Crews fixing reinforcement on small sites cut bar in place, often already tied into a mat, far from a bench machine or a mains socket. Grinders throw sparks and wear out discs; long-handled croppers are beyond most people at 16 mm. They need a cordless hydraulic rebar cutter that one worker holds in both hands, hooks over a bar and runs from a trigger. It should open again by itself after each cut. Worn cutting edges must be renewable on site with hand tools.

It will be used in dust, all day, by people who do not read instructions. It must run on the 36 V, 4 Ah slide-on pack the crews already own. That pack is 120 x 76 mm in plan and 65 mm high, and weighs about 1 kg. Its tongue is 53.6 mm wide at the web and 61 mm across the lips, with three contacts 13 mm apart.

We make trade hydraulic tools. We turn, mill, grind, hone and heat-treat in house, and buy from regional foundries, forges, press shops, moulders, rubber and spring makers, fabricators, platers, sinterers and electronics assemblers.

| Need | Target or limit |
|---|---|
| Bar | ribbed, 6 to 16 mm, tensile strength up to 600 MPa |
| Time to cut 16 mm | 4 s at most |
| Cuts of 16 mm per charge | at least 100 |
| Length and height, with pack | at most 380 and 300 mm |
| Mass, ready to work | at most 7.5 kg |
| Life of the load-bearing body | 20,000 cuts of the strongest 16 mm bar |
| Site temperature | 0 to 40 °C |
| Jammed on a bar | can be opened with a pocket tool, without dismantling |
| Yearly volume | 3,000 |
| Factory cost, without pack | at most €400 |

## Design

**What a 16 mm bar asks**

A 16 mm bar has 201 mm² of section. Taking shear strength as 0.8 of tensile, the strongest one needs 201 x 0.8 x 600 = 96.5 kN. I load the frame with 110 kN, so that pressure and material can scatter.

A scissor jaw would ease the ram. At 4:1 it needs only 24 kN, but its ram must travel 76 mm where a direct one travels 19. Those 57 mm would take a tool of about 338 mm past the 380 limit, and the pivot would carry 121 kN. So I push straight: an open jaw, a fixed block, and a moving block on the end of the piston rod. The gap is 19 mm, which passes a 16 mm bar over its ribs. The shear plane lies 4.5 mm off the axis, which puts the 9 mm moving block on the piston's centreline. The blocks' faces run 0.2 mm apart.

Pressure sets the girth. At 35 MPa the bore would be 63 mm, and every diameter around it would grow by about 11 mm, which the mass limit does not want. At 70 MPa the pump's bearings and leakage suffer. I settle on 52 MPa and a 52 mm bore. An 8 mm valve stem passes through the piston, so the force is (2,124 - 50) x 52 = 107.8 kN, less 0.5 kN for the return spring.

The jaw is the hardest piece to make strong. It is forged in 42CrMo4 and hardened. Cost settles the forging: a billet around the jaw, 119 x 85 x 108 mm, would weigh 8.6 kg, more than the whole tool. Forging on its side asks for one parting plane, at least 3 degrees of draft and round corners. A deep keel with a ridge under it carries the bending. Thirteen M6 screws of class 12.9 hold the jaw to the cylinder, 8.5 kN each on average. Nine sit above the axis and four below, because the keel and the bar stopper need the room, so the lowest carry more; I estimate 12.7 kN; their preload and fatigue are still to be worked out.

**From a 36 V pack to 52 MPa**

One stroke to the trip point takes 2,073 x 18.5 = 38.4 cm³ of oil. A single pump ram with the delivery I want would be 12.1 mm across and push with 6.0 kN. About 70% of that falls on the bearing at the shaft's nose, which is good for some 2.5 kN. Three radial rams of 7 mm push with 2.0 kN in turn, and the nose bearing sees 1.4 kN. The eccentric throws 1.45 mm. Each ram moves 2.9 mm and shuts its own inlet after 0.65, so a turn delivers 3 x 38.4 x 2.25 = 259 mm³, and a stroke takes 148 turns.

The rams turn the shaft against up to 2.0 kN x 1.45 mm = 2.9 N m. A bought 1,000 W brushless motor gives 0.34 N m at 28,000 rpm. One planetary stage of 3.2 falls short. One stage of 10 inside the same 55-tooth ring would need a six-tooth sun. Two stages of 3.2 give 10.24 and 3.5 N m. Both run in one ring gear with the same tooth form, and the gears are sintered; the cost aim decides that. The pump turns at 2,730 rpm, and a stroke takes 148 / 45.6 = 3.25 s before leakage.

A hundred cuts a charge allows 5.2 kJ each, while the oil's work is at most 52 MPa x 38.4 cm³ = 2.0 kJ. That leaves room for rams without packings, ground to h5 in bores honed to H5, with 0.010 to 0.022 mm of play.

The pump body is one forging with the cylinder. A separate back would put the full 110 kN through a second ring of screws. The plain wall, 10.5 mm thick, sees 159 MPa of hoop stress, and a 1.5 mm radius eases the corner at the bore's floor. The forging is tempered to 30 HRC before machining, so its bores and valve seats are finished in their final state.

**Letting go of the bar**

The worker has both hands on the handles, so I do not want a lever valve. Oil holds a return valve shut on a drain in the cylinder's floor while the piston slides along its stem. At 18.5 mm of stroke the piston pulls it open, and once the trigger is let go a 12.9 N/mm spring takes the piston home. The edges are then 0.5 mm short of level, but the bar has broken. A key stops the rod turning.

If a bar is too hard, a ball on a 1 mm port lifts at 550 to 565 bar. Its screw is set on a gauge and locked. To clear a jam, a small screw valve under the cylinder drains it. It has a winged knob and, in the knob's end, a socket for a 2.5 mm key. Closed with 1 N m, it sits on its port with about 1 kN, against 0.26 from the oil. On the knob, 24 mm across, that takes 50 N each from finger and thumb; a plain 8.5 mm head would ask 118.

The rod displaces 9.3 cm³ as it moves, and the oil grows by about 4.6 cm³ in 60 K. A nitrile bladder of about 17 cm³, open to the air, takes up both inside the pump case.

**Around the hands**

The pack goes under a pistol grip. Behind the motor, even stood on end, it would add some 55 mm and break the length limit. A side handle screws into the cylinder on the left.

Where pressure is low I save mass: pump case and neck spacers are die-cast aluminium, with draft and even walls and machined seats. Housing, gear case, cover and side handle are moulded in PA6-GF30, with drafted ribs. Piston, rams, return and delivery valves and camshaft are turned, hardened and ground. Plugs, guides and valve screws come off the bar. The guard is laser cut and bent once; the release valve's strap is laser cut and countersunk. The two cutter blocks are one part in O1 tool steel, tapped before hardening, and turn to four edges each. Springs are coiled, gaskets die cut, the bladder moulded. Motor, switch, bearings, seals, lamp and screws are bought, and so is the terminal block for the pack. The board, whose circuit isn't in the model yet, is to hold the current to 32 A.

**Order of assembly**

The pump goes into the cylinder first: nose bearing, needle bearing, rams, valves, plugs, release valve and its strap, relief valve. The piston follows with its return valve inside, then spring, gasket and jaw. At the back come the pump case with seal, bearing and bladder, then the spacers, the camshaft, the gears, and the motor on its gear case. Switch, board, lamp and cover lie in one housing half, and the other closes over them. Stopper, blocks, guard, oil, handle and pack come last.

**Check**

- Bar: 107 kN against 96.5 by calculation, but before seal friction and on an assumed shear factor, so not shown until the strongest bar is cut. The stopper adjusts from 19 down to about 4 mm.
- Time: 3.25 s without leakage, and I expect up to 3.4 s warm. To be tested.
- Charge: at the full 1,150 W for 3.4 s, 518 kJ gives 132 cuts. Met by calculation.
- Size: met, 338 x 264.5 mm against 380 x 300.
- Mass: met by estimate, about 6.6 kg plus oil. My own aim of 5.8 kg is missed.
- Life: to be tested. I estimate 60,000 cuts at 95 kN but only 10,000 at 110 kN. The notch peaks near 1,285 MPa against a yield of about 1,350, and a stall on the relief valve takes it to about yield. So the keel must be deepened, or the relief set lower, before release.
- Temperature: missed below 5 °C until the tool has run idle, because cold oil slows the rams' return. Before release a thinner oil must be chosen and tested at 0 °C; it will leak more past warm rams, so the cutting time has to be measured with it. Heat at 40 °C isn't worked out; oil, motor and board need an all-day run.
- Jam: met in layout, to be tried. Left free, the release valve could be unscrewed right out. Its seal would leave the bore after about five turns, and with the drain choked oil would then spray out under pressure. So a forked strap, 4 mm thick and held by two M3 screws, lies round the valve's neck and stops it after 3.5 turns, with 0.7 mm of bore left beyond the seal's groove.
- Edges: met; five M5 screws free both blocks and the guard.
- Pack: fits by the given sizes, with 54 mm between the rails for the 53.6 mm web. Its lip height and catch are assumed and must be measured.
- Cost: not costed. Quotes at 3,000 a year must be set against the €400 before release. The forging, the shared ring, the sintered gears and the common cutter block serve it.

Other trade-offs: releasing the trigger in mid-stroke leaves the piston where it is, so the cut must be finished or the oil drained. For crews who read no instructions that stays open: the trigger should also release the oil, which the model lacks. With only a socket in the release valve, a hand caught between the edges would stay caught until a key is found, so the valve has its knob as well; whether it turns by hand at full pressure, and after someone has tightened it with the key, has to be tested before any tool is sold. A knock can also turn the knob, and the tool then won't cut until the valve is closed again, so it needs a detent, not yet drawn. The model still lacks the thinner oil. The delivery valves seat in the cylinder itself, so a worn seat means regrinding a costly piece. At home the return spring's 289 N has to beat 130 N from the disc spring that reseats the return valve and perhaps 100 N of seal friction, which is a thin margin; seal friction must be measured, and the spring made stronger if need be. The rod has no separate wiper against dust, so a trial in concrete dust must show whether its seal lasts, and whether the vented motor and board do.

design.py (build123d, millimetres) builds the pieces and their assembly, and ends with product, the parts list, where each made piece names the folder of its shop programs. Its other words: bodies: what moves as one, the first standing still; joins: how the copies of a body hold; joints: a tree, each at 0 in the pose drawn; stops: copies that meet at the end of a range; couples: gears, screws, belts and cables; followers: pushed along until they touch; springs: their two ends; cables: drawn only; order: each copy with the way it comes from, and how far; show: about six seconds of the product at work; stands: false if it is held, hung or bolted down; planet: wheels on a carrier; yearly: how many are made in a year; spec: the ratings, loads, sizes and flows of such a product; tolerances: datums, sizes and fits that matter, by piece. Part 1 of 3:

FILE: design.py
"""Cordless hydraulic rebar cutter: 36 V, bars to 16 mm. Along the tool, x runs from the jaw's nose and z from the piston's axis."""
import math
from bisect import bisect
from functools import cache
from itertools import accumulate

from build123d import *


AXIS_Z = 222  # the piston's axis above the battery's underside
PLAY, RAM_PLAY, PLANET_PLAY, KEY_PLAY, PRESS = 0.04, 0.01, 0.05, 0.1, 0.022
CASE_GASKET_T, JAW_GASKET_T, SQUEEZED = 0.5, 1, 0.8
CLEAR = {3: 3.4, 4: 4.5, 5: 5.5, 6: 6.6}  # clearance holes, by thread
FORGE_DRAFT, CAST_DRAFT, RIB_DRAFT = 5, 1, 0.6
FROM_FLOOR = (Align.CENTER, Align.CENTER, Align.MIN)

# Cutter blocks, guard and stopper
BLOCK_L, BLOCK_H, BLOCK_T, BLOCK_CHAMFER, BLOCK_PITCH = 15, 22, 9, (1.5, 3), 11
FIXED_EDGE, OPENING, STROKE, SHEAR_Y, SHEAR_GAP = 41, 19, 19, -4.5, 0.2
MOVING_EDGE = FIXED_EDGE + OPENING
FIXED_SEAT_Y, MOVING_SEAT_Y = SHEAR_Y - SHEAR_GAP / 2 - BLOCK_T, SHEAR_Y + SHEAR_GAP / 2 + BLOCK_T
FIXED_SCREWS = [(FIXED_EDGE - BLOCK_L / 2, s * BLOCK_PITCH / 2) for s in (1, -1)]
MOVING_SCREWS = [(MOVING_EDGE + BLOCK_L / 2, s * BLOCK_PITCH / 2) for s in (1, -1)]
GUARD_SCREW, LOCK_WASHER_T, SMALL_WASHER_T = (15, -BLOCK_PITCH / 2), 1.6, 1.2
GUARD_X, GUARD_T, GUARD_BEND, GUARD_TOP, GUARD_FOOT, GUARD_REACH, GUARD_CORNER = 8.5, 2, 3, 18, -19, 24, 5
GUARD_SLOT, GUARD_SLOT_YS = (24, 3.2), [-4.5 + 8 * k for k in range(4)]
STOPPER_Y, STOPPER_Z, STOPPER_HEAD, STOPPER_SEAT, STOPPER_SEAT_Y = -33, -6.5, 62, 77, -25.2
GUARD_THREAD, STOPPER_THREAD, STOPPER_RANGE = 10, 22, (-4.4, 10.5)  # the stopper meets bars of 19 mm over their ribs down to 4 mm

# Jaw housing
JAW_FAR, JAW_NEAR, KEEL_HALF, KEEL_POCKET_DEPTH = 19, 23, 14, 4  # the near flank backs the fixed block, and is the thicker
JAW_SIDE = [(2, -27.5), (2, 4), (9, 15.5), (50, 15.5), (56, 12.5), (112, 12.5), (112, -27.5)]
KEEL_SIDE, KEEL_RADII = [(2.5, -8), (114, -8), (114, -42), (98, -42), (74, -55), (20, -55), (2.5, -33)], [10, 10, 10, 10, 30, 20, 20]
KEEL_POCKET, KEEL_POCKET_RADII = [(9, -32), (100, -32), (72, -49.5), (24, -49.5)], [3, 3, 20, 12]
RIDGE_SIDE, RIDGE_RADII, RIDGE_CREST = [(5, -10), (102, -10), (102, -50), (74, -66), (22, -66), (5, -44)], [20, 20, 20, 30, 20, 20], 3  # a ridge under the keel stiffens the throat
NOSE_X, NOSE_R, HUB_X, HUB_R = 79, 26, 98, 31.5
RUN_OUT_X, RUN_OUT_R = 65, 22  # the hub's cone runs out into the far flank, and leaves no corner in the throat's radius
THROAT_FLOOR, THROAT_R, NOTCH_FLOOR, NOTCH_R = -13.5, 5.5, -BLOCK_H / 2, 9.4  # the round notch keeps the bar level with the edges
CORNER_HOLE, CORNER_HOLE_D = (FIXED_EDGE - BLOCK_L + 1, FIXED_SEAT_Y - 0.4, NOTCH_FLOOR + 0.5), 3  # rounds the corner of the fixed block's seat, and clears its spare edge
BAR_ROOM, OFFCUT_R = 19.5, 10  # at the stroke's end, each half of the cut bar has this room beside the blocks
FLANGE_D, FLANGE_X, SPOT_D, BOLT_R = 85, 107.5, 11, 37.5
BOLT_ANGLES = [0, 20, -20, 40, -40, 60, -60, 80, -80, 128, -128, 148, -148]  # the gaps clear the stopper and the keel
CYLINDER_X = 118
GASKET_X, GASKET_R, GASKET_LOBE_R, GASKET_ROOM = CYLINDER_X - SQUEEZED * JAW_GASKET_T, 31, 5.5, 2  # the gasket lies in a recess, and the flanges meet steel on steel
ROD_D, BORE_D, BORE_FLOOR, PISTON_T = 25, 52, 153, 13.5
PISTON_X = BORE_FLOOR - PISTON_T
FLOOR_R = 1.5  # between the bore and its floor; the piston's chamfer clears it
SPIGOT_X, GUIDE_END = PISTON_X - STROKE, 116.5  # the spigot centres the jaw and ends the stroke
SPRING_FLOOR, SPRING_WELL, HUB_RECESS_D = 93, (36, 47), 47.6
ROD_SEAL_X, ROD_SEAL_D, ROD_SEAL_GROOVE = 83, 33, 6  # for a U-cup 25 x 33 x 5
KEY, KEY_L, KEY_X, KEY_FLOOR, KEYWAY_R = 6, 25, 110, 9, 15.3  # for a key DIN 6885 A
BREATHER, BREATHER_D, BREATHER_SLOT = (7, -30), 4, (10, 5, 3)  # joins the spring's room to the reservoir

# Piston and return valve
TONGUE_Y, TONGUE_HOLE_D, PISTON_HUB_D, PISTON_HUB_L = 9, 5.3, 32, 3
SHOULDER_X, ROD_NECK_R = FIXED_EDGE + STROKE + BAR_ROOM, 11.5  # the milled edges lie on a neck that passes inside the rod seal's lip, and a cone opens the lip
RING_GROOVE, RING_ROOT_D, BACKUP_T = (142.5, 148.5), 46, 1.25  # for an O-ring P46
HOLLOW_D, HOLLOW_X, VENT_X, VENT_D = 12, 100, 135, 2
GUIDE_D, GUIDE_L, GUIDE_X, RETAINER_D, RETAINER_T = 20, 7, 139.3, 26, 2
RETAINER_X, RETAINER_BORE = GUIDE_X + GUIDE_L, 8.3
PISTON_CLIP_X, PISTON_CLIP = RETAINER_X + RETAINER_T, (27.2, 1.3)  # the groove for a circlip DIN 472 26
# Oil holds the valve on the drain. At the stroke's end the guide pushes the trip sleeve, whose spring throws the valve open; under load the sleeve butts
# on the washer and pulls it off. Oil then drives the stem into the piston, which goes home and reseats the valve through the disc spring
STEM_D, VALVE_HEAD_D, VALVE_LIFT, DRAIN_D = 8, 14, 0.5, 11.4
DISC_FREE, DISC_H = 0.9, 0.65  # with the piston home, the disc spring presses the valve on its seat with 130 N
TRIP, SLEEVE_BORE, SLEEVE_FLANGE, SLEEVE_TUBE = 2, 5.1, (11, 2.5), (6.9, 7)
STEM_X = GUIDE_X - STROKE + VALVE_LIFT + TRIP
STEM_WASHER_X = STEM_X - SLEEVE_FLANGE[1] - SLEEVE_TUBE[1] - TRIP
STEM_TIP, STEM_THREAD_L = STEM_WASHER_X - 8.5, 9.5

# Cylinder and pump
BAND_END, BAND_R, RING_END, WAIST_X, WAIST_R, NECK_X, NECK_R = 121, FLANGE_D / 2 - 0.3, 130, 136, 37, 145, 36.5
PLATE_X, PLATE_BACK, PLATE_R, LOBE_R = 158.5, 166.5, 38.5, 5.5
CASE_SCREWS = [(s * 26, t * 29.5) for t in (1, -1) for s in (-1, 1)]
SUMP_SCREWS = [(s * 22, -44) for s in (-1, 1)]
PLATE_BOTTOM = SUMP_SCREWS[0][1] - LOBE_R
HANDLE_X, HANDLE_Y, HANDLE_BOSS_D = 132, -47, 21
BOLT_THREAD, HANDLE_THREAD = 9, 13.5
LUG_W, LUG_R, LUG_END, LUG_WINDOW, CAM_ROOM_D = 18, 29.3, 184, 8.5, 20
RAM_X, RAM_D, RAM_L, RAM_FLOOR, RAM_HOLLOW_D, RAM_LEAD, RAM_ANGLES = 174, 7, 9.5, 2, 4.7, 0.3, (0, 120, 240)
THROW, CRANK_D, ROLLER_D, ROLLER_L, CAM_GUIDE_T, CAM_GUIDE_BORE = 1.45, 9, 16, 12, 1.3, 12.5  # for a needle bearing NK 9/12
CAM_CLIP_X, CAM_CLIP = 2 * RAM_X - PLATE_BACK, (21, 1.1)  # the groove for a circlip DIN 472 20
INLET_R, INLET, OUTLET_R, OUTLET_D, OUTLET_END = 15.2, (6, 3), 20.7, 2, 169.6  # each ram shuts its own inlet as it rises
SEAT_R, CHAMBER_D, CHAMBER_TOP, POPPET_D, POPPET_T, POPPET_STEM_D, POPPET_LIFT = 19.5, 9.4, 22.6, 8.8, 1.2, 4.6, 0.8
PLUG_D, PLUG_L, PLUG_CONE, PLUG_WELL, PLUG_SOCKET = 12, 7.2, 0.4, (7, 2.9), (6, 3)  # M12 x 1, five turns; its cone seals on the chamber's edge
PLUG_R, PLUG_THREAD_R = CHAMBER_TOP - PLUG_CONE, CHAMBER_TOP + 1.5
NOSE_BEARING, CASE_BEARING, MAIN_BEARING = (6, 12, 10), (12, 24, 6), (17, 47, 14)  # seats for a needle bearing NK 6/10 and ball bearings 6901 and 6303
NOSE_BEARING_X, NOSE_SEAT_D = PLATE_BACK - NOSE_BEARING[2], NOSE_BEARING[1] - PRESS
NOSE_JOURNAL_R = (NOSE_BEARING[0] - 0.015) / 2  # f6, as the tight seat (N7) closes the bearing's ring
CASE_JOURNAL_R = (CASE_BEARING[0] - 0.015) / 2  # slides into its ring by hand; the rams' load turns with the shaft, so only the outer ring is tight
BYPASS, BYPASS_D, BYPASS_X = (8.4, 60), 7, 155  # the returning oil passes beside the bearing
# A ball on a 1 mm port, held by 44 N, lets the oil back into the case at 560 bar. The drain opens beyond the lock nut
RELIEF, RELIEF_SEAT, RELIEF_PORT_D, RELIEF_BALL, RELIEF_LIFT, RELIEF_DRAIN, RELIEF_DRAIN_D = (22, -60), 157, 1, 4, 0.9, (16, -60), 6
# The screw, M8 x 1, is set on a gauge between 550 and 565 bar and locked by its nut; it has 1.5 mm of travel each way, at 97 bar a turn
RELIEF_D, RELIEF_THREAD, RELIEF_WELL_D, RELIEF_TOP, RELIEF_SOCKET = 8, 7.5, 4.9, 18, (4, 3)
BALL_X = RELIEF_SEAT + math.sqrt(RELIEF_BALL ** 2 - RELIEF_PORT_D ** 2) / 2
DOWELS, DOWEL_D, DOWEL_L, DOWEL_DEPTH, DOWEL_PLAY = [(s * 25.5, -36.8) for s in (-1, 1)], 3, 10, 6, 0.02  # they line the case's bearing up with the cylinder's
RELEASE_X, RELEASE_SEAT, RELEASE_GLAND_Z, RELEASE_D, RELEASE_PORT_D, RELEASE_THREAD = 162.5, -26, -40.5, 6, 2.5, 10  # the M5 thread starts at the floor of the O-ring's bore
RELEASE_FEED_Z, RELEASE_FEED_D, RELEASE_DRAIN_Z, RELEASE_DRAIN_D, MAGNET_R, MAGNET_ANGLES = -20, 3.8, -28, 3, 22, (45, 75)

# Pump case and bladder
CASE_X, CASE_END, CASE_RIM, CASE_RIM_R, CASE_R, CASE_WALL = PLATE_BACK + SQUEEZED * CASE_GASKET_T, 203.5, 4, 37, 33, 3.5
FIN_R, FIN_W, FIN_ANGLES = 35.5, 3, [middle + 8.5 * k for middle, n in ((0, 3), (90, 4), (-90, 4)) for k in range(-n, n + 1)]
OIL_R, SUMP_HALF, SUMP_FLOOR = 30.4, 17, -45.5
FILLER_X, FILLER_Y, FILLER_BOSS_D = 181, -36.5, 18
SHAFT_SEAL, SHAFT_SEAL_X, CASE_BEARING_X, SEAL_BOSS_D, JOURNAL_END = (12, 22, 7), 191, 199.5, 30, 206.5  # for a shaft seal 12 x 22 x 7
BLADDER, BLADDER_Z, BLADDER_WALL, BLADDER_MOUTH, BLADDER_RISE = (30, 27, 31), -33.5, 1.1, (23, 13), 3.5  # 17 cm3 of air, for the rod's 9.3 and for oil 60 K warmer
BLADDER_NUT, BLADDER_SCREW_Y, BLADDER_VENT_D = (27, 17, 3), 6, 2.5

# Spacers, gears and motor
SPACER_END, SPACER_R, SPACER_BORE = 209.5, 28.5, 20
SWIVEL_D, LIP_T, CLAMP_D, CLAMP_T, CLAMP_SCREW_R = 38, 3.2, 43, 2.5, 15.5
CLAMP_X = SPACER_END + LIP_T
BARREL_R, FLARE_X, FLARE_END, EAR_X, MOUNT_END, MOUNT_OVAL = 27, 234, 242, 244.5, 250.5, (30, 34.5)
EARS, EAR_R = [(s * 23, t * 22) for t in (1, -1) for s in (-1, 1)], 5
MAIN_BEARING_X = 221
MODULE, SUN_TEETH, PLANET_TEETH, BACKLASH, PLANET_W, PIN_D, PIN_L, CAGE_D = 0.6, 25, 15, 0.08, 7, 3, 12, 5
RING_TEETH, ORBIT = SUN_TEETH + 2 * PLANET_TEETH, MODULE * (SUN_TEETH + PLANET_TEETH) / 2
STAGE = SUN_TEETH / (SUN_TEETH + RING_TEETH)
CARRIER_D, CARRIER_T, CAM_END, CAM_FLANGE_T, CAM_SHOULDER_D, PILOT_D = 31, 5, 242, 6, 22, 5
CARRIER_X, RING_X, THRUST_X, THRUST_T, MOTOR_X = 249.7, MAIN_BEARING_X + MAIN_BEARING[2], 262.5, 1, 267
RING_D, RING_KEY_D, GEAR_CASE_D = MAIN_BEARING[1] - 0.1, 4, 52
FAST_PLANETS, SLOW_PLANETS = [90 * k for k in range(4)], [72 * k for k in range(5)]
MOTOR_D, MOTOR_L, MOTOR_PILOT_D, MOTOR_SCREW_Y, SHAFT_D, SHAFT_FLAT, SHAFT_L, PINION_W = 48, 56, 15, 12.5, 5, 2, 12, 8

# Housing. Rows: station, from, to, half width, fullness
HOUSING_X, WALL, PANEL_DEPTH = 254.5, 2.5, 0.8
LEAN = 0.03  # the halves lean from their parting for draft
BARREL = [(244, -34.5, 34.5, 30, 2.4), (265, -34.5, 34.5, 30, 2.4), (286, -34.5, 34, 30, 2.4), (307, -34, 32.5, 30, 2.5), (328, -33, 32, 29.5, 2.6)]
GRIP = [(22, 259, 316, 20, 2.4), (33, 256, 309, 19.5, 2.4), (44, 250, 298, 18.5, 2.4), (57, 247, 291, 17, 2.4), (70, 247, 289, 16.5, 2.4), (84, 250, 293, 17, 2.4),
        (98, 254, 298, 17.5, 2.3), (111, 259.5, 301, 17.5, 2.3), (123, 263, 302, 17, 2.3), (133, 262.5, 303, 18, 2.3), (140, 258.5, 304.5, 21, 2.3), (147, 253, 306, 26, 2.3)]
FOOT = [(239, -185, -140, 35.5, 3.4), (255, -185, -139, 37, 3.3), (272, -185, -139, 37, 3.1), (289, -185, -140, 37, 2.9), (305, -185, -143, 36.5, 2.8)]
HOOD, HOOD_HALF = [(221, -35.5), (275, -35.5), (275, -77), (248, -77), (240, -68), (243, -64), (243, -44), (227, -44)], 14
HOUSING_SCREWS = [(330, -1), (285, -39), (280, -112), (246.5, -150), (311, -158)]
HOUSING_LUG_END, LUG_TAIL_END, MOUNT_SCREW_L = 266.5, 279, 20
HOUSING_PILOT_L = 10
PANELS = [[(262, 6), (312, 11), (316, 6), (317, -3), (311, -8), (264, -3)],
          [(301, 29.7), (318, 30.3), (320, 40), (299, 40)], [(322, 8), (333, 8), (333, 6), (322, 6)], [(322, 3), (333, 3), (333, 1), (322, 1)],
          [(317.5, 20), (324, 26.8), (330, 26.8), (330, 14.5), (322.5, 14.5)], [(316.5, -15), (321.5, -7), (328, -7), (326.5, -21.5), (320, -21.5)],
          [(281.5, 22), (288, 21), (319, 26), (319, 28.7), (298, 28), (281.5, 26)],
          [(262, -75.3), (270.3, -77), (277.6, -102.5), (275, -111.5), (270, -120), (266.5, -123), (265.6, -122), (269, -119), (273.7, -111), (276.2, -102.5), (269.2, -78.2), (262, -76.7)],
          [(251, -47), (281, -36), (281, -38), (256, -48), (263, -66), (283, -72), (289, -97), (285, -104), (278, -118), (281, -131), (294, -133), (294, -136), (278, -134), (274, -118), (283, -102), (277, -78), (257, -68)],
          [(246, -156), (250, -147), (284, -147), (287, -152), (282, -162), (262, -162)]]
SHIELD = [(257, 9), (271, 11), (275, 19), (283, 20), (289, 13), (312, 16), (319, 8), (320, -4), (313, -11), (289, -9), (285, -14), (275, -13), (272, -7), (260, -5)]
SADDLE = [(250, 20), (266, 20), (266, 27), (287, 29.5), (294, 32), (294, 40), (289.5, 40), (289.5, 33.2), (284, 31.6), (256.5, 31.6), (256.5, 40), (250, 40)]  # dished round the top cover
HOOK_PAD, HOOK_SLOT, HOOK_HOLE = [(285, -165), (291, -151), (306, -152), (310, -163), (306, -165)], (298, -155), (304.5, -161)
VENTS = [(279.5, 11.8, 9), (279.5, 15.3, 5.5), (279.5, -7, 9), (280, -10.5, 6), (326, 17, 5.5), (326, 20.7, 5.5), (326.3, 24.4, 4.5), (324, -10.5, 5), (323, -14.3, 5.5), (322.5, -18, 5)]
DIMPLES = [(254 + 3.3 * c + 1.65 * (r % 2) + 0.9 * r, -80 - 4 * r) for r in range(9) for c in range(5 if r < 7 else 11 - r)]
BADGE = (249.5, 14, 16.5)
COVER_X, COVER, COVER_Z, COVER_TOP, COVER_FLANGE = 272, (27, 21), 29.5, 36.2, 2
SWITCH_X, SWITCH_Z, SWITCH, TRIGGER_TRAVEL = 255, -58, (24, 16, 32), 6
TRIGGER_X, TRIGGER_BACK, TRIGGER_Z, TRIGGER_H, TRIGGER_HALF = 227, 246, -55.5, 21, 8
DECK_Z, DECK_T, SKIRT_X, SKIRT_Z, RAIL_T, RAIL_Y, RAIL_END = -156.5, 2, 256, -166.5, 3, 27, 302  # for the pack's own slide rails
RAIL_LEAD, TONGUE_LEAD = (3, 0.9, 2), (6, 2, 2.5)  # the lead-ins of rails and pack: along, up and sideways
BOARD_X, BOARD_Z, BOARD = 280, -150.5, (48, 48, 1.6)
SUPPLY_PADS, PHASE_PADS, SENSE_PAD, WIRE_HOLE_D = [(13, -16), (13, 16)], [(4 + 7.5 * k, 0) for k in range(3)], (-2, 20), 3  # from the board's middle
SWITCH_PADS, LAMP_PADS = [(-20, -12), (-20, -8.5)], [(-20, 8.5), (-20, 12)]
TERMINAL_X, TERMINAL, BLADE_YS = 289, (18, 36), (-13, 0, 13)
LAMP, LAMP_HALF = [(230.5, -154), (230.5, -149.5), (235.5, -142.5), (239.5, -141), (239.5, -149), (242, -149), (242, -154)], 9.5

# Battery and side handle
PACK_X, PACK_END, PACK_HALF, PACK_TOP, PACK_SEAM = 190, 310, 38, -166.9, -187
LATCH, LATCH_TRAVEL, CATCH_X, CATCH_L, CATCH_Y = [(231, -177), (253, -177), (253, -169), (244, -162), (231, -162)], 3.5, 262, 6, 30
LATCH_HOLLOW = [(229.5, -178), (255, -178), (255, -165), (243, -154), (229.5, -154)]
HANDLE_L, HANDLE_GUARD_R, HANDLE_CORE = 113, 35, (14, 8.5, 13.5)
STUD_HEAD, STUD_L, STUD_SLEEVE_D = 5, 16, 12.5  # the stud's head is moulded in
HANDLE_WAVES, HANDLE_BULGE = [(26, 12), (35, 12), (40, 12.4), (55, 13.6), (61, 14), (76, 15), (82, 15.4), (103, 16.2), (108, 16.2)], 1  # waists and bulges in turn

# Springs: wire, outside, active coils, free length, fitted length
RAM_RISE = [ROLLER_D / 2 - THROW * math.cos(math.radians(a)) for a in RAM_ANGLES]  # each ram's foot, with the eccentric down
RAM_SPRING = (0.5, 4.4, 10, 17)  # one spring for all three rams, listed as two pieces for its two fitted lengths
# A ram spring stands on its poppet with 9.6 N at most; the poppet's own spring keeps it shut with 16.3 N
SPRINGS = {"return": (4.2, 45.5, 3.5, 69, PISTON_X - SPRING_FLOOR), "stopper": (1.5, 15, 4, 29, STOPPER_SEAT - STOPPER_HEAD),
           "poppet": (0.7, 6.5, 2, 7, PLUG_R + PLUG_WELL[1] - SEAT_R - POPPET_T), "trip": (1.2, 9.6, 2.5, 9.5, SLEEVE_TUBE[1] + TRIP),
           "top ram": (*RAM_SPRING, SEAT_R - RAM_RISE[0] - RAM_FLOOR), "side ram": (*RAM_SPRING, SEAT_R - RAM_RISE[1] - RAM_FLOOR), "relief": (0.9, 4.7, 16, 25.8, 20)}
RELIEF_SPRING_X = BALL_X + math.sqrt(RELIEF_BALL ** 2 - (SPRINGS["relief"][1] - 2 * SPRINGS["relief"][0]) ** 2) / 2
RELIEF_WELL_X = RELIEF_SPRING_X + SPRINGS["relief"][4]

# Turned outlines, (along, radius)
ROD_R, PISTON_R, STEM_R, RAM_R = (ROD_D - PLAY) / 2, (BORE_D - 2 * PLAY) / 2, (STEM_D - PLAY) / 2, (RAM_D - RAM_PLAY) / 2

ROD_NECK = [(MOVING_EDGE + BLOCK_L - 3, ROD_R), (MOVING_EDGE + BLOCK_L - 0.5, ROD_NECK_R), (SHOULDER_X, ROD_NECK_R), (SHOULDER_X + 2.5, ROD_R)]

PISTON_OUT = [(MOVING_EDGE, ROD_R - 1), (MOVING_EDGE + 2.5, ROD_R), (PISTON_X - PISTON_HUB_L, ROD_R), (PISTON_X - PISTON_HUB_L, PISTON_HUB_D / 2 - 1.5), (PISTON_X, PISTON_HUB_D / 2), (PISTON_X, PISTON_R),
              (RING_GROOVE[0], PISTON_R), (RING_GROOVE[0], RING_ROOT_D / 2), (RING_GROOVE[1], RING_ROOT_D / 2), (RING_GROOVE[1], PISTON_R), (BORE_FLOOR - FLOOR_R, PISTON_R), (BORE_FLOOR, PISTON_R - FLOOR_R)]
PISTON_IN = [(BORE_FLOOR, PISTON_R - FLOOR_R - 1), (BORE_FLOOR - 0.6, PISTON_R - FLOOR_R - 1.5), (BORE_FLOOR - 0.6, RETAINER_D / 2), (RETAINER_X, RETAINER_D / 2), (RETAINER_X, GUIDE_D / 2 + 0.4), (RETAINER_X - 1, GUIDE_D / 2), (GUIDE_X, GUIDE_D / 2), (GUIDE_X, HOLLOW_D / 2)]
STEM_OUT = [(STEM_TIP, 2), (STEM_TIP + 0.5, 2.5), (STEM_X, 2.5), (STEM_X, STEM_R - 0.4), (STEM_X + 1.2, STEM_R), (PISTON_CLIP_X + DISC_H, STEM_R), (PISTON_CLIP_X + DISC_H, VALVE_HEAD_D / 2), (BORE_FLOOR, VALVE_HEAD_D / 2)]
GUIDE_GROOVE, GUIDE_ROOT_D, STEM_SEAL, SLIPPER = (1.3, 5.7), 16, (11, 3.9), (8.6, 2.5)  # for O-rings P16 and P8, each with a backup ring
SLEEVE_OUT = [(0, SLEEVE_FLANGE[0] / 2), (SLEEVE_FLANGE[1], SLEEVE_FLANGE[0] / 2), (SLEEVE_FLANGE[1], SLEEVE_TUBE[0] / 2), (SLEEVE_FLANGE[1] + SLEEVE_TUBE[1], SLEEVE_TUBE[0] / 2)]
RAM_OUT = [(0, RAM_R - RAM_LEAD), (RAM_LEAD, RAM_R), (RAM_L, RAM_R)]  # the foot's chamfer leads it past the valve seat; the top edge stays square, and shuts the inlet
PLUG_OUT = [(0, CHAMBER_D / 2 - PLUG_CONE), (2 * PLUG_CONE, CHAMBER_D / 2 + PLUG_CONE), (2, CHAMBER_D / 2 + PLUG_CONE), (2.4, PLUG_D / 2), (PLUG_L - 0.5, PLUG_D / 2), (PLUG_L, PLUG_D / 2 - 0.5)]
RELIEF_OUT = [(-8, 3.35), (-6, 3.35), (-5.4, RELIEF_D / 2), (RELIEF_TOP - 0.6, RELIEF_D / 2), (RELIEF_TOP, 3.35)]
# The nose runs out into a cone, which spares it a notch and leads the eccentric into its bearing
CAM_OUT = [(NOSE_BEARING_X + 0.2, NOSE_JOURNAL_R - 0.4), (NOSE_BEARING_X + 1, NOSE_JOURNAL_R), (PLATE_BACK - 0.1, NOSE_JOURNAL_R), (PLATE_BACK + 0.7, NOSE_JOURNAL_R + 0.25), (PLATE_BACK + 3.5, CASE_JOURNAL_R)]
CRANK_END = RAM_X + ROLLER_L / 2 + 0.5
CRANK_OUT = [(NOSE_BEARING_X, CRANK_D / 2), (CRANK_END, CRANK_D / 2), (CRANK_END + 5, CRANK_D / 2 + 3.2)]  # about its own axis; the cone leads the journal into the seal
CAM_BACK = [(CRANK_OUT[-1][0], CASE_JOURNAL_R), (JOURNAL_END, CASE_JOURNAL_R), (JOURNAL_END, MAIN_BEARING[0] / 2 - 0.5), (JOURNAL_END + 1, MAIN_BEARING[0] / 2),
            (RING_X, MAIN_BEARING[0] / 2), (RING_X, CAM_SHOULDER_D / 2), (CAM_END - CAM_FLANGE_T, CAM_SHOULDER_D / 2), (CAM_END - CAM_FLANGE_T, CARRIER_D / 2), (CAM_END, CARRIER_D / 2), (CAM_END, (PILOT_D - 0.06) / 2), (CARRIER_X, (PILOT_D - 0.06) / 2)]
# A forked strap under the cylinder lies round the release valve's neck, and stops the valve while its seal is still in the bore
RELEASE_TRAVEL, RELEASE_NECK_R, KNOB_D, KNOB_L, KNOB_W = 2.8, 2.25, 24, 9, 8
STRAP_X, STRAP_HALF, STRAP_T, STRAP_SCREWS = (-10.5, 3.8), 13, 4, [(-1, -8), (-1, 8)]  # from the valve's axis
RELEASE_NECK, KNOB = RELEASE_SEAT - PLATE_BOTTOM - RELEASE_TRAVEL, RELEASE_SEAT - PLATE_BOTTOM + STRAP_T + 0.5
# From the seat outward: cone, stem, thread, seal, neck and knob. The groove lies outside the thread and takes no thrust but the strap's; a key of 2.5 gives way before the stem does
RELEASE_OUT = [(-1.3, 0.5), (1.21, 1.95), (5.4, 1.95), (6, 2.5), (16.8, 2.5), (17.3, (RELEASE_D - 2 * PLAY) / 2), (RELEASE_NECK, (RELEASE_D - 2 * PLAY) / 2), (RELEASE_NECK, RELEASE_NECK_R),
               (KNOB, RELEASE_NECK_R), (KNOB, KNOB_D / 2 - 1), (KNOB + 1, KNOB_D / 2), (KNOB + KNOB_L - 1, KNOB_D / 2), (KNOB + KNOB_L, KNOB_D / 2 - 1)]
RELEASE_GROOVE, RELEASE_LEAD, RELEASE_SOCKET, RELEASE_TURNS = (18, 19.5, 2.25), 0.3, (2.5, 3), 3


def clock(r, angle):
    """y and z at that angle from the top."""
    return -r * math.sin(math.radians(angle)), r * math.cos(math.radians(angle))


def across(x):
    return Plane.YZ.offset(x)


def side(y):
    """Looks at the tool from the near side: sketches in x and z, extrudes toward -y."""
    return Plane.XZ.offset(-y)


def radial(angle, r=0):
    return Plane((RAM_X, *clock(r, angle)), x_dir=(1, 0, 0), z_dir=(0, *clock(1, angle)))


def spin(outline, axis=Axis.X, mode=Mode.ADD):
    """Revolves a closed outline of (along, radius) into the piece being built."""
    points = [(a, r, 0) if axis == Axis.X else (r, 0, a) for a, r in outline]
    revolve(Face(Wire.make_polygon(points)), axis, mode=mode)


def filled(outline):
    """Closes an outline on its axis."""
    return [(outline[0][0], 0), *outline, (outline[-1][0], 0)]


def bore(at, way, d, depth, mode=Mode.SUBTRACT):
    add(Solid.make_cylinder(d / 2, depth, Plane(at, z_dir=way)), mode=mode)


def tapped(at, way, d, pitch, depth):
    bore(at, way, d, depth)
    bore(at, way, d - pitch, depth + 1.5 * pitch)


def socket_form(top, across_flats, depth):
    """The room for a hex key, under the face at that height."""
    with BuildPart() as socket:
        with BuildSketch(Plane.XY.offset(top)):
            RegularPolygon(across_flats / 2, 6, major_radius=False)
        extrude(amount=-depth)
    return socket.part


def rounded(points, r=0, grow=0):
    """r: one radius for all corners, or a list with one for each."""
    with BuildSketch() as flat:
        Polygon(*points[::1 if sum(a[0] * b[1] - a[1] * b[0] for a, b in zip(points, points[1:] + points[:1])) > 0 else -1], align=None)
        if grow:
            offset(amount=grow, kind=Kind.INTERSECTION)
        if isinstance(r, list):
            for point, radius in zip(points, r):
                fillet(flat.vertices().sort_by_distance((*point, 0))[0], radius)
        elif r:
            fillet(flat.vertices(), r)
    return flat.sketch


def box(x0, x1, z0, z1):
    return [(x0, z0), (x1, z0), (x1, z1), (x0, z1)]


def drafted(sketch, plane, depth, draft, edge=0):
    """A sketch raised from the plane with draft, its far edge rounded."""
    with BuildPart() as pad:
        extrude(plane * sketch, depth, dir=plane.z_dir, taper=draft)
        if edge:
            fillet(pad.faces().sort_by(Axis(plane.origin, plane.z_dir))[-1].edges(), edge)
    return pad.part


def die_wedge(x0, x1):
    """Its ends, at x0 and x1 on the parting, lean in for the forging dies."""
    return rounded([(x0, 0), (x0 + 3, -50), (x1 - 3, -50), (x1, 0), (x1 - 3, 50), (x0 + 3, 50)])


def forged_round(outline, x0, x1):
    with BuildPart() as body:
        spin(filled(outline))
        extrude(die_wedge(x0, x1), 60, both=True, mode=Mode.INTERSECT)
    return body.part


def make_ring(outside, inside, length):
    with BuildPart() as ring:
        Cylinder(outside / 2, length, align=FROM_FLOOR)
        Hole(inside / 2)
    return ring.part


# Jaw

def keel_ridge():
    with BuildPart() as ridge:
        extrude(side(0) * rounded(RIDGE_SIDE, RIDGE_RADII), KEEL_HALF - 1.5, both=True, taper=45)
        fillet(ridge.edges().filter_by_position(Axis.Y, -1, 1), RIDGE_CREST)
    return ridge.part


def jaw_forging():
    with BuildPart() as jaw:
        add(drafted(rounded(KEEL_SIDE, KEEL_RADII), side(0), KEEL_HALF, FORGE_DRAFT, 2))
        add(keel_ridge().split(side(0)))
        add(Pos(0, -KEEL_HALF) * drafted(rounded(KEEL_POCKET, KEEL_POCKET_RADII), side(0), KEEL_POCKET_DEPTH, 10, 2).mirror(Plane.XZ), mode=Mode.SUBTRACT)
        add(drafted(rounded(JAW_SIDE, 5), side(0), JAW_FAR, FORGE_DRAFT, 2))
        mirror(about=Plane.XZ)
        add(drafted(rounded(JAW_SIDE, 5), side(0), JAW_NEAR, FORGE_DRAFT, 2))
        add(forged_round([(NOSE_X - 4, NOSE_R - 1), (HUB_X, HUB_R), (CYLINDER_X - 1, HUB_R)], NOSE_X - 3, CYLINDER_X + 5))
        add(forged_round([(RUN_OUT_X, RUN_OUT_R), (NOSE_X - 4, NOSE_R - 1), (HUB_X, HUB_R)], RUN_OUT_X + 1, HUB_X).split(side(0), Keep.BOTTOM))
        add(forged_round([(HUB_X, FLANGE_D / 2), (CYLINDER_X, FLANGE_D / 2)], FLANGE_X - 2.8, CYLINDER_X + 5))
        boss = drafted(rounded(box(STOPPER_SEAT - 3, STOPPER_SEAT + 16.5, STOPPER_Z - 9, STOPPER_Z + 9)), side(2 - JAW_NEAR), -STOPPER_Y + 10.3 - JAW_NEAR, FORGE_DRAFT)
        add(boss.fillet(7.5, boss.faces().sort_by(Axis.Y)[0].edges().filter_by(Axis.X)))
    return jaw.part


def jaw_pocket():
    return rounded(box(FIXED_EDGE - BLOCK_L, NOSE_X, THROAT_FLOOR, 45), THROAT_R)


def offcut_room():
    return rounded(box(FIXED_EDGE - BAR_ROOM, MOVING_EDGE, THROAT_FLOOR, 45), OFFCUT_R)


def jaw_notch():
    return rounded(box(FIXED_EDGE, MOVING_EDGE, NOTCH_FLOOR, 30), NOTCH_R)


def jaw_ledge():
    return rounded(box(FIXED_EDGE + 5, NOSE_X, BLOCK_H / 2, 45), THROAT_R)


def breather_outline():
    with BuildSketch() as flat:
        SlotCenterPoint((BREATHER[0], BREATHER[1] + BREATHER_SLOT[0] / 2), BREATHER, BREATHER_SLOT[1])
    return flat.sketch


def gasket_seat(room=0):
    """Round, with a lobe about the breather."""
    with BuildSketch() as flat:
        Circle(GASKET_R + room)
        with Locations(BREATHER):
            Circle(GASKET_LOBE_R + room)
    return flat.sketch


def make_jaw():
    with BuildPart() as jaw:
        add(jaw_forging())
        extrude(across(GASKET_X) * gasket_seat(GASKET_ROOM), JAW_GASKET_T, mode=Mode.SUBTRACT)
        bore((GASKET_X, 0, 0), (1, 0, 0), BORE_D - PLAY, SPIGOT_X - GASKET_X, Mode.ADD)
        bore(CORNER_HOLE, (0, 0, 1), CORNER_HOLE_D, 30)
        add(Solid.make_cone(CORNER_HOLE_D / 2, 0, CORNER_HOLE_D / 2 * math.tan(math.radians(20)), Plane(CORNER_HOLE, z_dir=(0, 0, -1))), mode=Mode.SUBTRACT)  # the drill's point
        extrude(side(FIXED_SEAT_Y) * jaw_pocket(), -45, mode=Mode.SUBTRACT)
        extrude(side(SHEAR_Y) * offcut_room(), -45, mode=Mode.SUBTRACT)
        extrude(side(FIXED_SEAT_Y) * jaw_notch(), 15, mode=Mode.SUBTRACT)
        extrude(side(FIXED_SEAT_Y) * jaw_ledge(), 15, mode=Mode.SUBTRACT)
        bore((NOSE_X - THROAT_R - 1, 0, 0), (1, 0, 0), ROD_D, 50)
        bore((ROD_SEAL_X, 0, 0), (1, 0, 0), ROD_SEAL_D, ROD_SEAL_GROOVE)
        bore((GUIDE_END, 0, 0), (1, 0, 0), HUB_RECESS_D, 10)
        add(across(SPRING_FLOOR) * make_ring(*SPRING_WELL[::-1], GUIDE_END - SPRING_FLOOR), mode=Mode.SUBTRACT)
        with BuildSketch(across(ROD_SEAL_X + ROD_SEAL_GROOVE)):
            Rectangle(KEY + KEY_PLAY, KEYWAY_R, align=(Align.CENTER, Align.MAX))
        extrude(amount=40, mode=Mode.SUBTRACT)
        extrude(across(CYLINDER_X - BREATHER_SLOT[2]) * breather_outline(), 10, mode=Mode.SUBTRACT)
        for angle in BOLT_ANGLES:
            bore((FLANGE_X, *clock(BOLT_R, angle)), (1, 0, 0), CLEAR[6], 12)
            bore((FLANGE_X, *clock(BOLT_R, angle)), (-1, 0, 0), SPOT_D, 4)
        tapped((STOPPER_SEAT, STOPPER_Y, STOPPER_Z), (1, 0, 0), 10, 1.5, STOPPER_THREAD)
        extrude(side(STOPPER_SEAT_Y) * rounded(box(STOPPER_SEAT - 10, STOPPER_SEAT, -20, 20)), 20, mode=Mode.SUBTRACT)
        for x, z in FIXED_SCREWS:
            bore((x, -JAW_NEAR, z), (0, 1, 0), CLEAR[5], JAW_NEAR + FIXED_SEAT_Y)
        tapped((GUARD_SCREW[0], -JAW_NEAR, GUARD_SCREW[1]), (0, 1, 0), 5, 0.8, GUARD_THREAD)
    return jaw.part


def block_outline():
    with BuildSketch() as flat:
        x, y, (a, b) = BLOCK_L / 2, BLOCK_H / 2, BLOCK_CHAMFER  # each corner clears the throat's radius, so that a worn block turns to any of its four edges
        Polygon((x, b - y), (x, y - b), (x - a, y), (a - x, y), (-x, y - b), (-x, b - y), (a - x, -y), (x - a, -y), align=None)
    return flat.sketch


def make_block():
    """It shears with a square, ground edge."""
    with BuildPart() as block:
        extrude(block_outline(), BLOCK_T)
        with GridLocations(0, BLOCK_PITCH, 1, 2):
            Hole(2.5)
    return block.part


def make_guard():
    width, near = FIXED_EDGE - GUARD_X, -JAW_NEAR - GUARD_T
    with BuildPart() as guard:
        with BuildSketch(across(GUARD_X)) as section:
            Polygon((near, GUARD_FOOT), (-JAW_NEAR, GUARD_FOOT), (-JAW_NEAR, GUARD_TOP - GUARD_T), (GUARD_REACH, GUARD_TOP - GUARD_T), (GUARD_REACH, GUARD_TOP), (near, GUARD_TOP), align=None)
            fillet(section.vertices().group_by(Axis.Y)[1].sort_by(Axis.X)[0], GUARD_BEND)
            fillet(section.vertices().group_by(Axis.Y)[-1].sort_by(Axis.X)[0], GUARD_BEND + GUARD_T)
        extrude(amount=width)
        fillet(guard.edges().filter_by(Axis.Y).group_by(Axis.Z)[0] + guard.edges().filter_by(Axis.Z).group_by(Axis.Y)[-1], GUARD_CORNER)
        with BuildSketch(Plane.XY.offset(GUARD_TOP)):
            with Locations(*[(GUARD_X + width / 2, y) for y in GUARD_SLOT_YS]):
                SlotOverall(*GUARD_SLOT)
        extrude(amount=-GUARD_T, mode=Mode.SUBTRACT)
        for x, z in (*FIXED_SCREWS, GUARD_SCREW):
            bore((x, near, z), (0, 1, 0), CLEAR[5], GUARD_T)
    return guard.part


def jaw_gasket_outline():
    with BuildSketch() as flat:
        add(gasket_seat())
        Circle(BORE_D / 2 + 0.2, mode=Mode.SUBTRACT)
        add(breather_outline(), mode=Mode.SUBTRACT)
    return flat.sketch


def make_gasket(outline, thickness):
    with BuildPart() as gasket:
        extrude(outline, thickness)
    return gasket.part


# Piston and return valve

def make_piston():
    with BuildPart() as piston:
        spin([(MOVING_EDGE, 0), *PISTON_OUT, *PISTON_IN, (HOLLOW_X, HOLLOW_D / 2), (HOLLOW_X, 0)])
        spin(ROD_NECK, mode=Mode.SUBTRACT)
        bore((PISTON_CLIP_X, 0, 0), (1, 0, 0), *PISTON_CLIP)
        seat = rounded(box(MOVING_EDGE, MOVING_EDGE + BLOCK_L, -ROD_D, ROD_D))
        extrude(side(MOVING_SEAT_Y) * seat, ROD_D, mode=Mode.SUBTRACT)
        extrude(side(TONGUE_Y) * seat, -ROD_D, mode=Mode.SUBTRACT)
        extrude(side(MOVING_SEAT_Y - BLOCK_T) * rounded(box(MOVING_EDGE, SHOULDER_X, -ROD_D, ROD_D)), ROD_D, mode=Mode.SUBTRACT)
        for x, z in MOVING_SCREWS:
            bore((x, 0, z), (0, 1, 0), TONGUE_HOLE_D, ROD_D)
        with BuildSketch(Plane.XY.offset(-KEY_FLOOR)):
            with Locations((KEY_X + KEY_L / 2, 0)):
                SlotOverall(KEY_L, KEY)
        extrude(amount=-KEY, mode=Mode.SUBTRACT)
        bore((VENT_X, 0, 0), (0, 0, 1), VENT_D, ROD_R)
    return piston.part


def make_return_valve():
    with BuildPart() as valve:
        spin(filled(STEM_OUT))
    return valve.part


def make_trip_sleeve():
    with BuildPart() as sleeve:
        spin(filled(SLEEVE_OUT), Axis.Z)
        Hole(SLEEVE_BORE / 2)
    return sleeve.part


def make_valve_guide():
    with BuildPart() as guide:
        add(make_ring(GUIDE_D - PLAY, STEM_D, GUIDE_L))
        add(Pos(0, 0, GUIDE_GROOVE[0]) * make_ring(GUIDE_D, GUIDE_ROOT_D, GUIDE_GROOVE[1] - GUIDE_GROOVE[0]), mode=Mode.SUBTRACT)
        bore((0, 0, GUIDE_L), (0, 0, -1), *STEM_SEAL)
    return guide.part


def make_retainer():
    return make_ring(RETAINER_D - 0.1, RETAINER_BORE, RETAINER_T)

# Cylinder and pump

def plate_outline(r):
    """Round, with a lobe at each screw and the sump below."""
    with BuildSketch() as flat:
        Circle(r)
        with Locations(*CASE_SCREWS[:2]):
            Circle(LOBE_R)
        add(offset(rounded([CASE_SCREWS[2], *SUMP_SCREWS, CASE_SCREWS[3]]), LOBE_R, mode=Mode.PRIVATE))
        fillet([v for v in flat.vertices() if abs(math.hypot(v.X, v.Y) - r) < 0.01 and abs(v.Y) > 1], 4.5)
    return flat.sketch


def lug_outline():
    with BuildSketch() as flat:
        for angle in RAM_ANGLES:
            Rectangle(LUG_W, LUG_R, align=(Align.CENTER, Align.MIN), rotation=angle)
        for angle in RAM_ANGLES:
            Rectangle(LUG_WINDOW, LUG_R, align=(Align.CENTER, Align.MAX), rotation=angle, mode=Mode.SUBTRACT)
        Circle(LUG_R, mode=Mode.INTERSECT)
        Circle(CAM_ROOM_D / 2, mode=Mode.SUBTRACT)
    return flat.sketch

def cylinder_barrel(stock=0):
    with BuildPart() as barrel:
        spin(filled([(CYLINDER_X, FLANGE_D / 2), (RING_END, FLANGE_D / 2), (WAIST_X, WAIST_R), (NECK_X, WAIST_R), (NECK_X + stock, NECK_R + 1.5 * stock), (PLATE_X, NECK_R + 1.5 * stock)]))
        with BuildSketch(side(-30)):
            with Locations((HANDLE_X, 0)):
                Circle(HANDLE_BOSS_D / 2 + 1.5)
        extrude(amount=-HANDLE_Y - 30, taper=FORGE_DRAFT)
    return barrel.part


def make_cylinder():
    with BuildPart() as body:
        add(cylinder_barrel())
        spin(box(CYLINDER_X, BAND_END, BAND_R, FLANGE_D / 2 + 0.1), mode=Mode.SUBTRACT)
        extrude(across(PLATE_X) * plate_outline(PLATE_R), PLATE_BACK - PLATE_X)
        extrude(across(PLATE_BACK) * lug_outline(), LUG_END - PLATE_BACK)
        spin(filled([(CYLINDER_X, BORE_D / 2 + 0.6), (CYLINDER_X + 1.6, BORE_D / 2), (BORE_FLOOR, BORE_D / 2), (BORE_FLOOR, DRAIN_D / 2),
                    (NOSE_BEARING_X, DRAIN_D / 2), (NOSE_BEARING_X, NOSE_SEAT_D / 2), (PLATE_BACK, NOSE_SEAT_D / 2)]), mode=Mode.SUBTRACT)
        fillet(body.edges().sort_by_distance((BORE_FLOOR, 0, BORE_D / 2))[0], FLOOR_R)
        bore((CAM_CLIP_X, 0, 0), (1, 0, 0), *CAM_CLIP)
        bore((BYPASS_X, *clock(*BYPASS)), (1, 0, 0), BYPASS_D, PLATE_BACK - BYPASS_X)
        for d, floor in ((RELIEF_D, PLATE_BACK - RELIEF_THREAD), (RELIEF_D - 1, RELIEF_SEAT), (RELIEF_PORT_D, BORE_FLOOR)):
            bore((floor, *clock(*RELIEF)), (1, 0, 0), d, PLATE_BACK - floor)
        bore((RELIEF_SEAT, *clock(*RELIEF_DRAIN)), (1, 0, 0), RELIEF_DRAIN_D, PLATE_BACK - RELIEF_SEAT)
        for angle in RAM_ANGLES:
            for r, d in ((RAM_D, RAM_D), (SEAT_R, CHAMBER_D), (CHAMBER_TOP, PLUG_D - 1), (PLUG_THREAD_R, PLUG_D)):
                bore(radial(angle, r).origin, radial(angle).z_dir, d, LUG_R + 1 - r)
            with BuildSketch(across(RAM_X)), Locations(clock(INLET_R, angle)):
                SlotOverall(*INLET, rotation=angle)
            extrude(amount=LUG_END - RAM_X, mode=Mode.SUBTRACT)
            bore((BORE_FLOOR, *clock(OUTLET_R, angle)), (1, 0, 0), OUTLET_D, OUTLET_END - BORE_FLOOR)
        bore((CYLINDER_X, *BREATHER), (1, 0, 0), BREATHER_D, PLATE_BACK - CYLINDER_X)
        for d, top in ((RELEASE_D, RELEASE_GLAND_Z), (5, RELEASE_GLAND_Z + RELEASE_THREAD), (4.2, RELEASE_SEAT), (RELEASE_PORT_D, RELEASE_FEED_Z)):
            bore((RELEASE_X, 0, PLATE_BOTTOM), (0, 0, 1), d, top - PLATE_BOTTOM)
        add(Solid.make_cone(RELEASE_D / 2 + RELEASE_LEAD, RELEASE_D / 2, RELEASE_LEAD / math.tan(math.radians(30)), Plane((RELEASE_X, 0, PLATE_BOTTOM))), mode=Mode.SUBTRACT)  # leads the O-ring in
        bore((BORE_FLOOR, 0, RELEASE_FEED_Z), (1, 0, 0), RELEASE_FEED_D, RELEASE_X + 1 - BORE_FLOOR)
        bore((PLATE_BACK, 0, RELEASE_DRAIN_Z), (-1, 0, 0), RELEASE_DRAIN_D, PLATE_BACK - RELEASE_X)
        for x, y in STRAP_SCREWS:
            tapped((RELEASE_X + x, y, PLATE_BOTTOM), (0, 0, 1), 3, 0.5, 7)
        for angle in BOLT_ANGLES:
            tapped((CYLINDER_X, *clock(BOLT_R, angle)), (1, 0, 0), 6, 1, BOLT_THREAD)
        for y, z in CASE_SCREWS + SUMP_SCREWS:
            bore((PLATE_X, y, z), (1, 0, 0), 5, PLATE_BACK - PLATE_X)
        for y, z in DOWELS:
            bore((PLATE_X, y, z), (1, 0, 0), DOWEL_D - PRESS, PLATE_BACK - PLATE_X)
        tapped((HANDLE_X, HANDLE_Y, 0), (0, 1, 0), 10, 1.5, HANDLE_THREAD)
    return body.part


def make_ram():
    with BuildPart() as ram:
        spin(filled(RAM_OUT), Axis.Z)
        bore((0, 0, RAM_FLOOR), (0, 0, 1), RAM_HOLLOW_D, RAM_L)
    return ram.part


POPPET_OUT = [(0, POPPET_D / 2), (POPPET_T, POPPET_D / 2), (POPPET_T, POPPET_STEM_D / 2), (PLUG_R + PLUG_WELL[1] - SEAT_R - POPPET_LIFT, POPPET_STEM_D / 2)]


def make_delivery_valve():
    """The stem guides the spring and limits the lift."""
    with BuildPart() as valve:
        spin(filled(POPPET_OUT), Axis.Z)
    return valve.part


def make_pump_plug():
    with BuildPart() as plug:
        spin(filled(PLUG_OUT), Axis.Z)
        bore((0, 0, 0), (0, 0, 1), *PLUG_WELL)
        add(socket_form(PLUG_L, *PLUG_SOCKET), mode=Mode.SUBTRACT)
    return plug.part


def make_relief_screw():
    """Its well guides the ball and the spring."""
    with BuildPart() as screw:
        spin(filled(RELIEF_OUT), Axis.Z)
        bore((0, 0, RELIEF_WELL_X - PLATE_BACK), (0, 0, -1), RELIEF_WELL_D, RELIEF_WELL_X - RELIEF_SEAT)
        add(socket_form(RELIEF_TOP, *RELIEF_SOCKET), mode=Mode.SUBTRACT)
    return screw.part


def make_release_valve():
    with BuildPart() as valve:
        spin(filled(RELEASE_OUT), Axis.Z)
        spin(box(*RELEASE_GROOVE, RELEASE_D), Axis.Z, Mode.SUBTRACT)
        with Locations(*[(0, s * (KNOB_D + KNOB_W) / 2, KNOB + KNOB_L / 2) for s in (-1, 1)]):  # two flats leave the wings, and room to reach the strap's screws
            Box(KNOB_D, KNOB_D, KNOB_L + 0.4, mode=Mode.SUBTRACT)
        add(socket_form(RELEASE_OUT[-1][0], *RELEASE_SOCKET), mode=Mode.SUBTRACT)
    return valve.part


def make_release_strap():
    """Its fork slides round the release valve's neck from the front."""
    with BuildPart() as strap:
        with BuildSketch():
            add(rounded(box(*STRAP_X, -STRAP_HALF, STRAP_HALF), 2))
            SlotCenterPoint((5, 0), (0, 0), 2 * RELEASE_NECK_R + 0.3, mode=Mode.SUBTRACT)
        extrude(amount=STRAP_T)
        for x, y in STRAP_SCREWS:
            bore((x, y, 0), (0, 0, 1), CLEAR[3], STRAP_T)
            add(Solid.make_cone(3.5, 1.7, 1.8, Plane((x, y, STRAP_T), z_dir=(0, 0, -1))), mode=Mode.SUBTRACT)
    return strap.part


def make_cam_guide():
    return make_ring(CAM_ROOM_D - 0.1, CAM_GUIDE_BORE, CAM_GUIDE_T)


def make_camshaft():
    with BuildPart() as crank:
        spin(filled(CRANK_OUT))
    with BuildPart() as shaft:
        spin(filled([*CAM_OUT, CAM_BACK[0]]))
        add(Pos(0, 0, -THROW) * crank.part, mode=Mode.INTERSECT)
        spin(filled(CAM_BACK))
        for angle in SLOW_PLANETS:
            bore((CAM_END, *clock(ORBIT, angle - 90)), (-1, 0, 0), PIN_D - PRESS, CAM_END - RING_X)
    return shaft.part


# Pump case

def oil_outline():
    with BuildSketch() as flat:
        Circle(OIL_R)
        Polygon(*box(-SUMP_HALF, SUMP_HALF, SUMP_FLOOR, 0), align=None)
        fillet([v for v in flat.vertices() if v.Y < -1], 4)
    return flat.sketch


def case_gasket_outline():
    with BuildSketch() as flat:
        add(plate_outline(CASE_RIM_R))
        add(oil_outline(), mode=Mode.SUBTRACT)
        with Locations(*CASE_SCREWS, *SUMP_SCREWS):
            Circle(2.5, mode=Mode.SUBTRACT)
        with Locations(*DOWELS):
            Circle(DOWEL_D / 2 + 0.1, mode=Mode.SUBTRACT)
    return flat.sketch


def filler_outline():
    with BuildSketch() as flat:
        with Locations((FILLER_X, 0)):
            Circle(FILLER_BOSS_D / 2)
        Polygon((CASE_X, -FILLER_BOSS_D / 2 - 0.3), (FILLER_X, -FILLER_BOSS_D / 2), (FILLER_X, FILLER_BOSS_D / 2), (CASE_X, FILLER_BOSS_D / 2 + 0.3), align=None)
    return flat.sketch


def case_outside():
    start, length = CASE_X + CASE_RIM, CASE_END - CASE_X - CASE_RIM
    with BuildPart() as case:
        extrude(across(CASE_X) * plate_outline(CASE_RIM_R), CASE_RIM, taper=1.5)
        with BuildSketch(across(start)):
            Circle(CASE_R)
            Polygon(*box(-SUMP_HALF - 3, SUMP_HALF + 3, SUMP_FLOOR - 3.3, 0), align=None)
            Polygon(*box(CASE_SCREWS[2][0], CASE_SCREWS[3][0], CASE_SCREWS[2][1] - 4.5, 0), align=None)
        extrude(amount=length, taper=CAST_DRAFT)
        for y, z in CASE_SCREWS + SUMP_SCREWS:
            with BuildSketch(across(start)):
                SlotCenterPoint((0.9 * y, 0.9 * z if abs(z) < 40 else z), (y, z), 2 * LOBE_R - 0.4)
            extrude(amount=length, taper=0.8)
        for angle in FIN_ANGLES:
            add(Rot(angle, 0, 0) * drafted(rounded(box(-FIN_W / 2, FIN_W / 2, CASE_R - 2, FIN_R), 1), across(start), length - 1, 0.8))
        extrude(side(-OIL_R) * filler_outline(), -FILLER_Y - OIL_R)
    return case.part


def case_inside():
    floor = CASE_END - CASE_WALL
    with BuildPart() as room:
        add(drafted(oil_outline(), across(CASE_X), floor - CASE_X, 1.4, 1.5))
        spin(filled([(SHAFT_SEAL_X - 1.5, SEAL_BOSS_D / 2 - 0.6), (floor, SEAL_BOSS_D / 2)]), mode=Mode.SUBTRACT)
    return room.part


CASE_BORE = [(CASE_END, CASE_BEARING[1] / 2), (CASE_BEARING_X, CASE_BEARING[1] / 2), (CASE_BEARING_X, SHAFT_SEAL[1] / 2), (SHAFT_SEAL_X, SHAFT_SEAL[1] / 2), (SHAFT_SEAL_X, 9), (SHAFT_SEAL_X - 2, 9)]
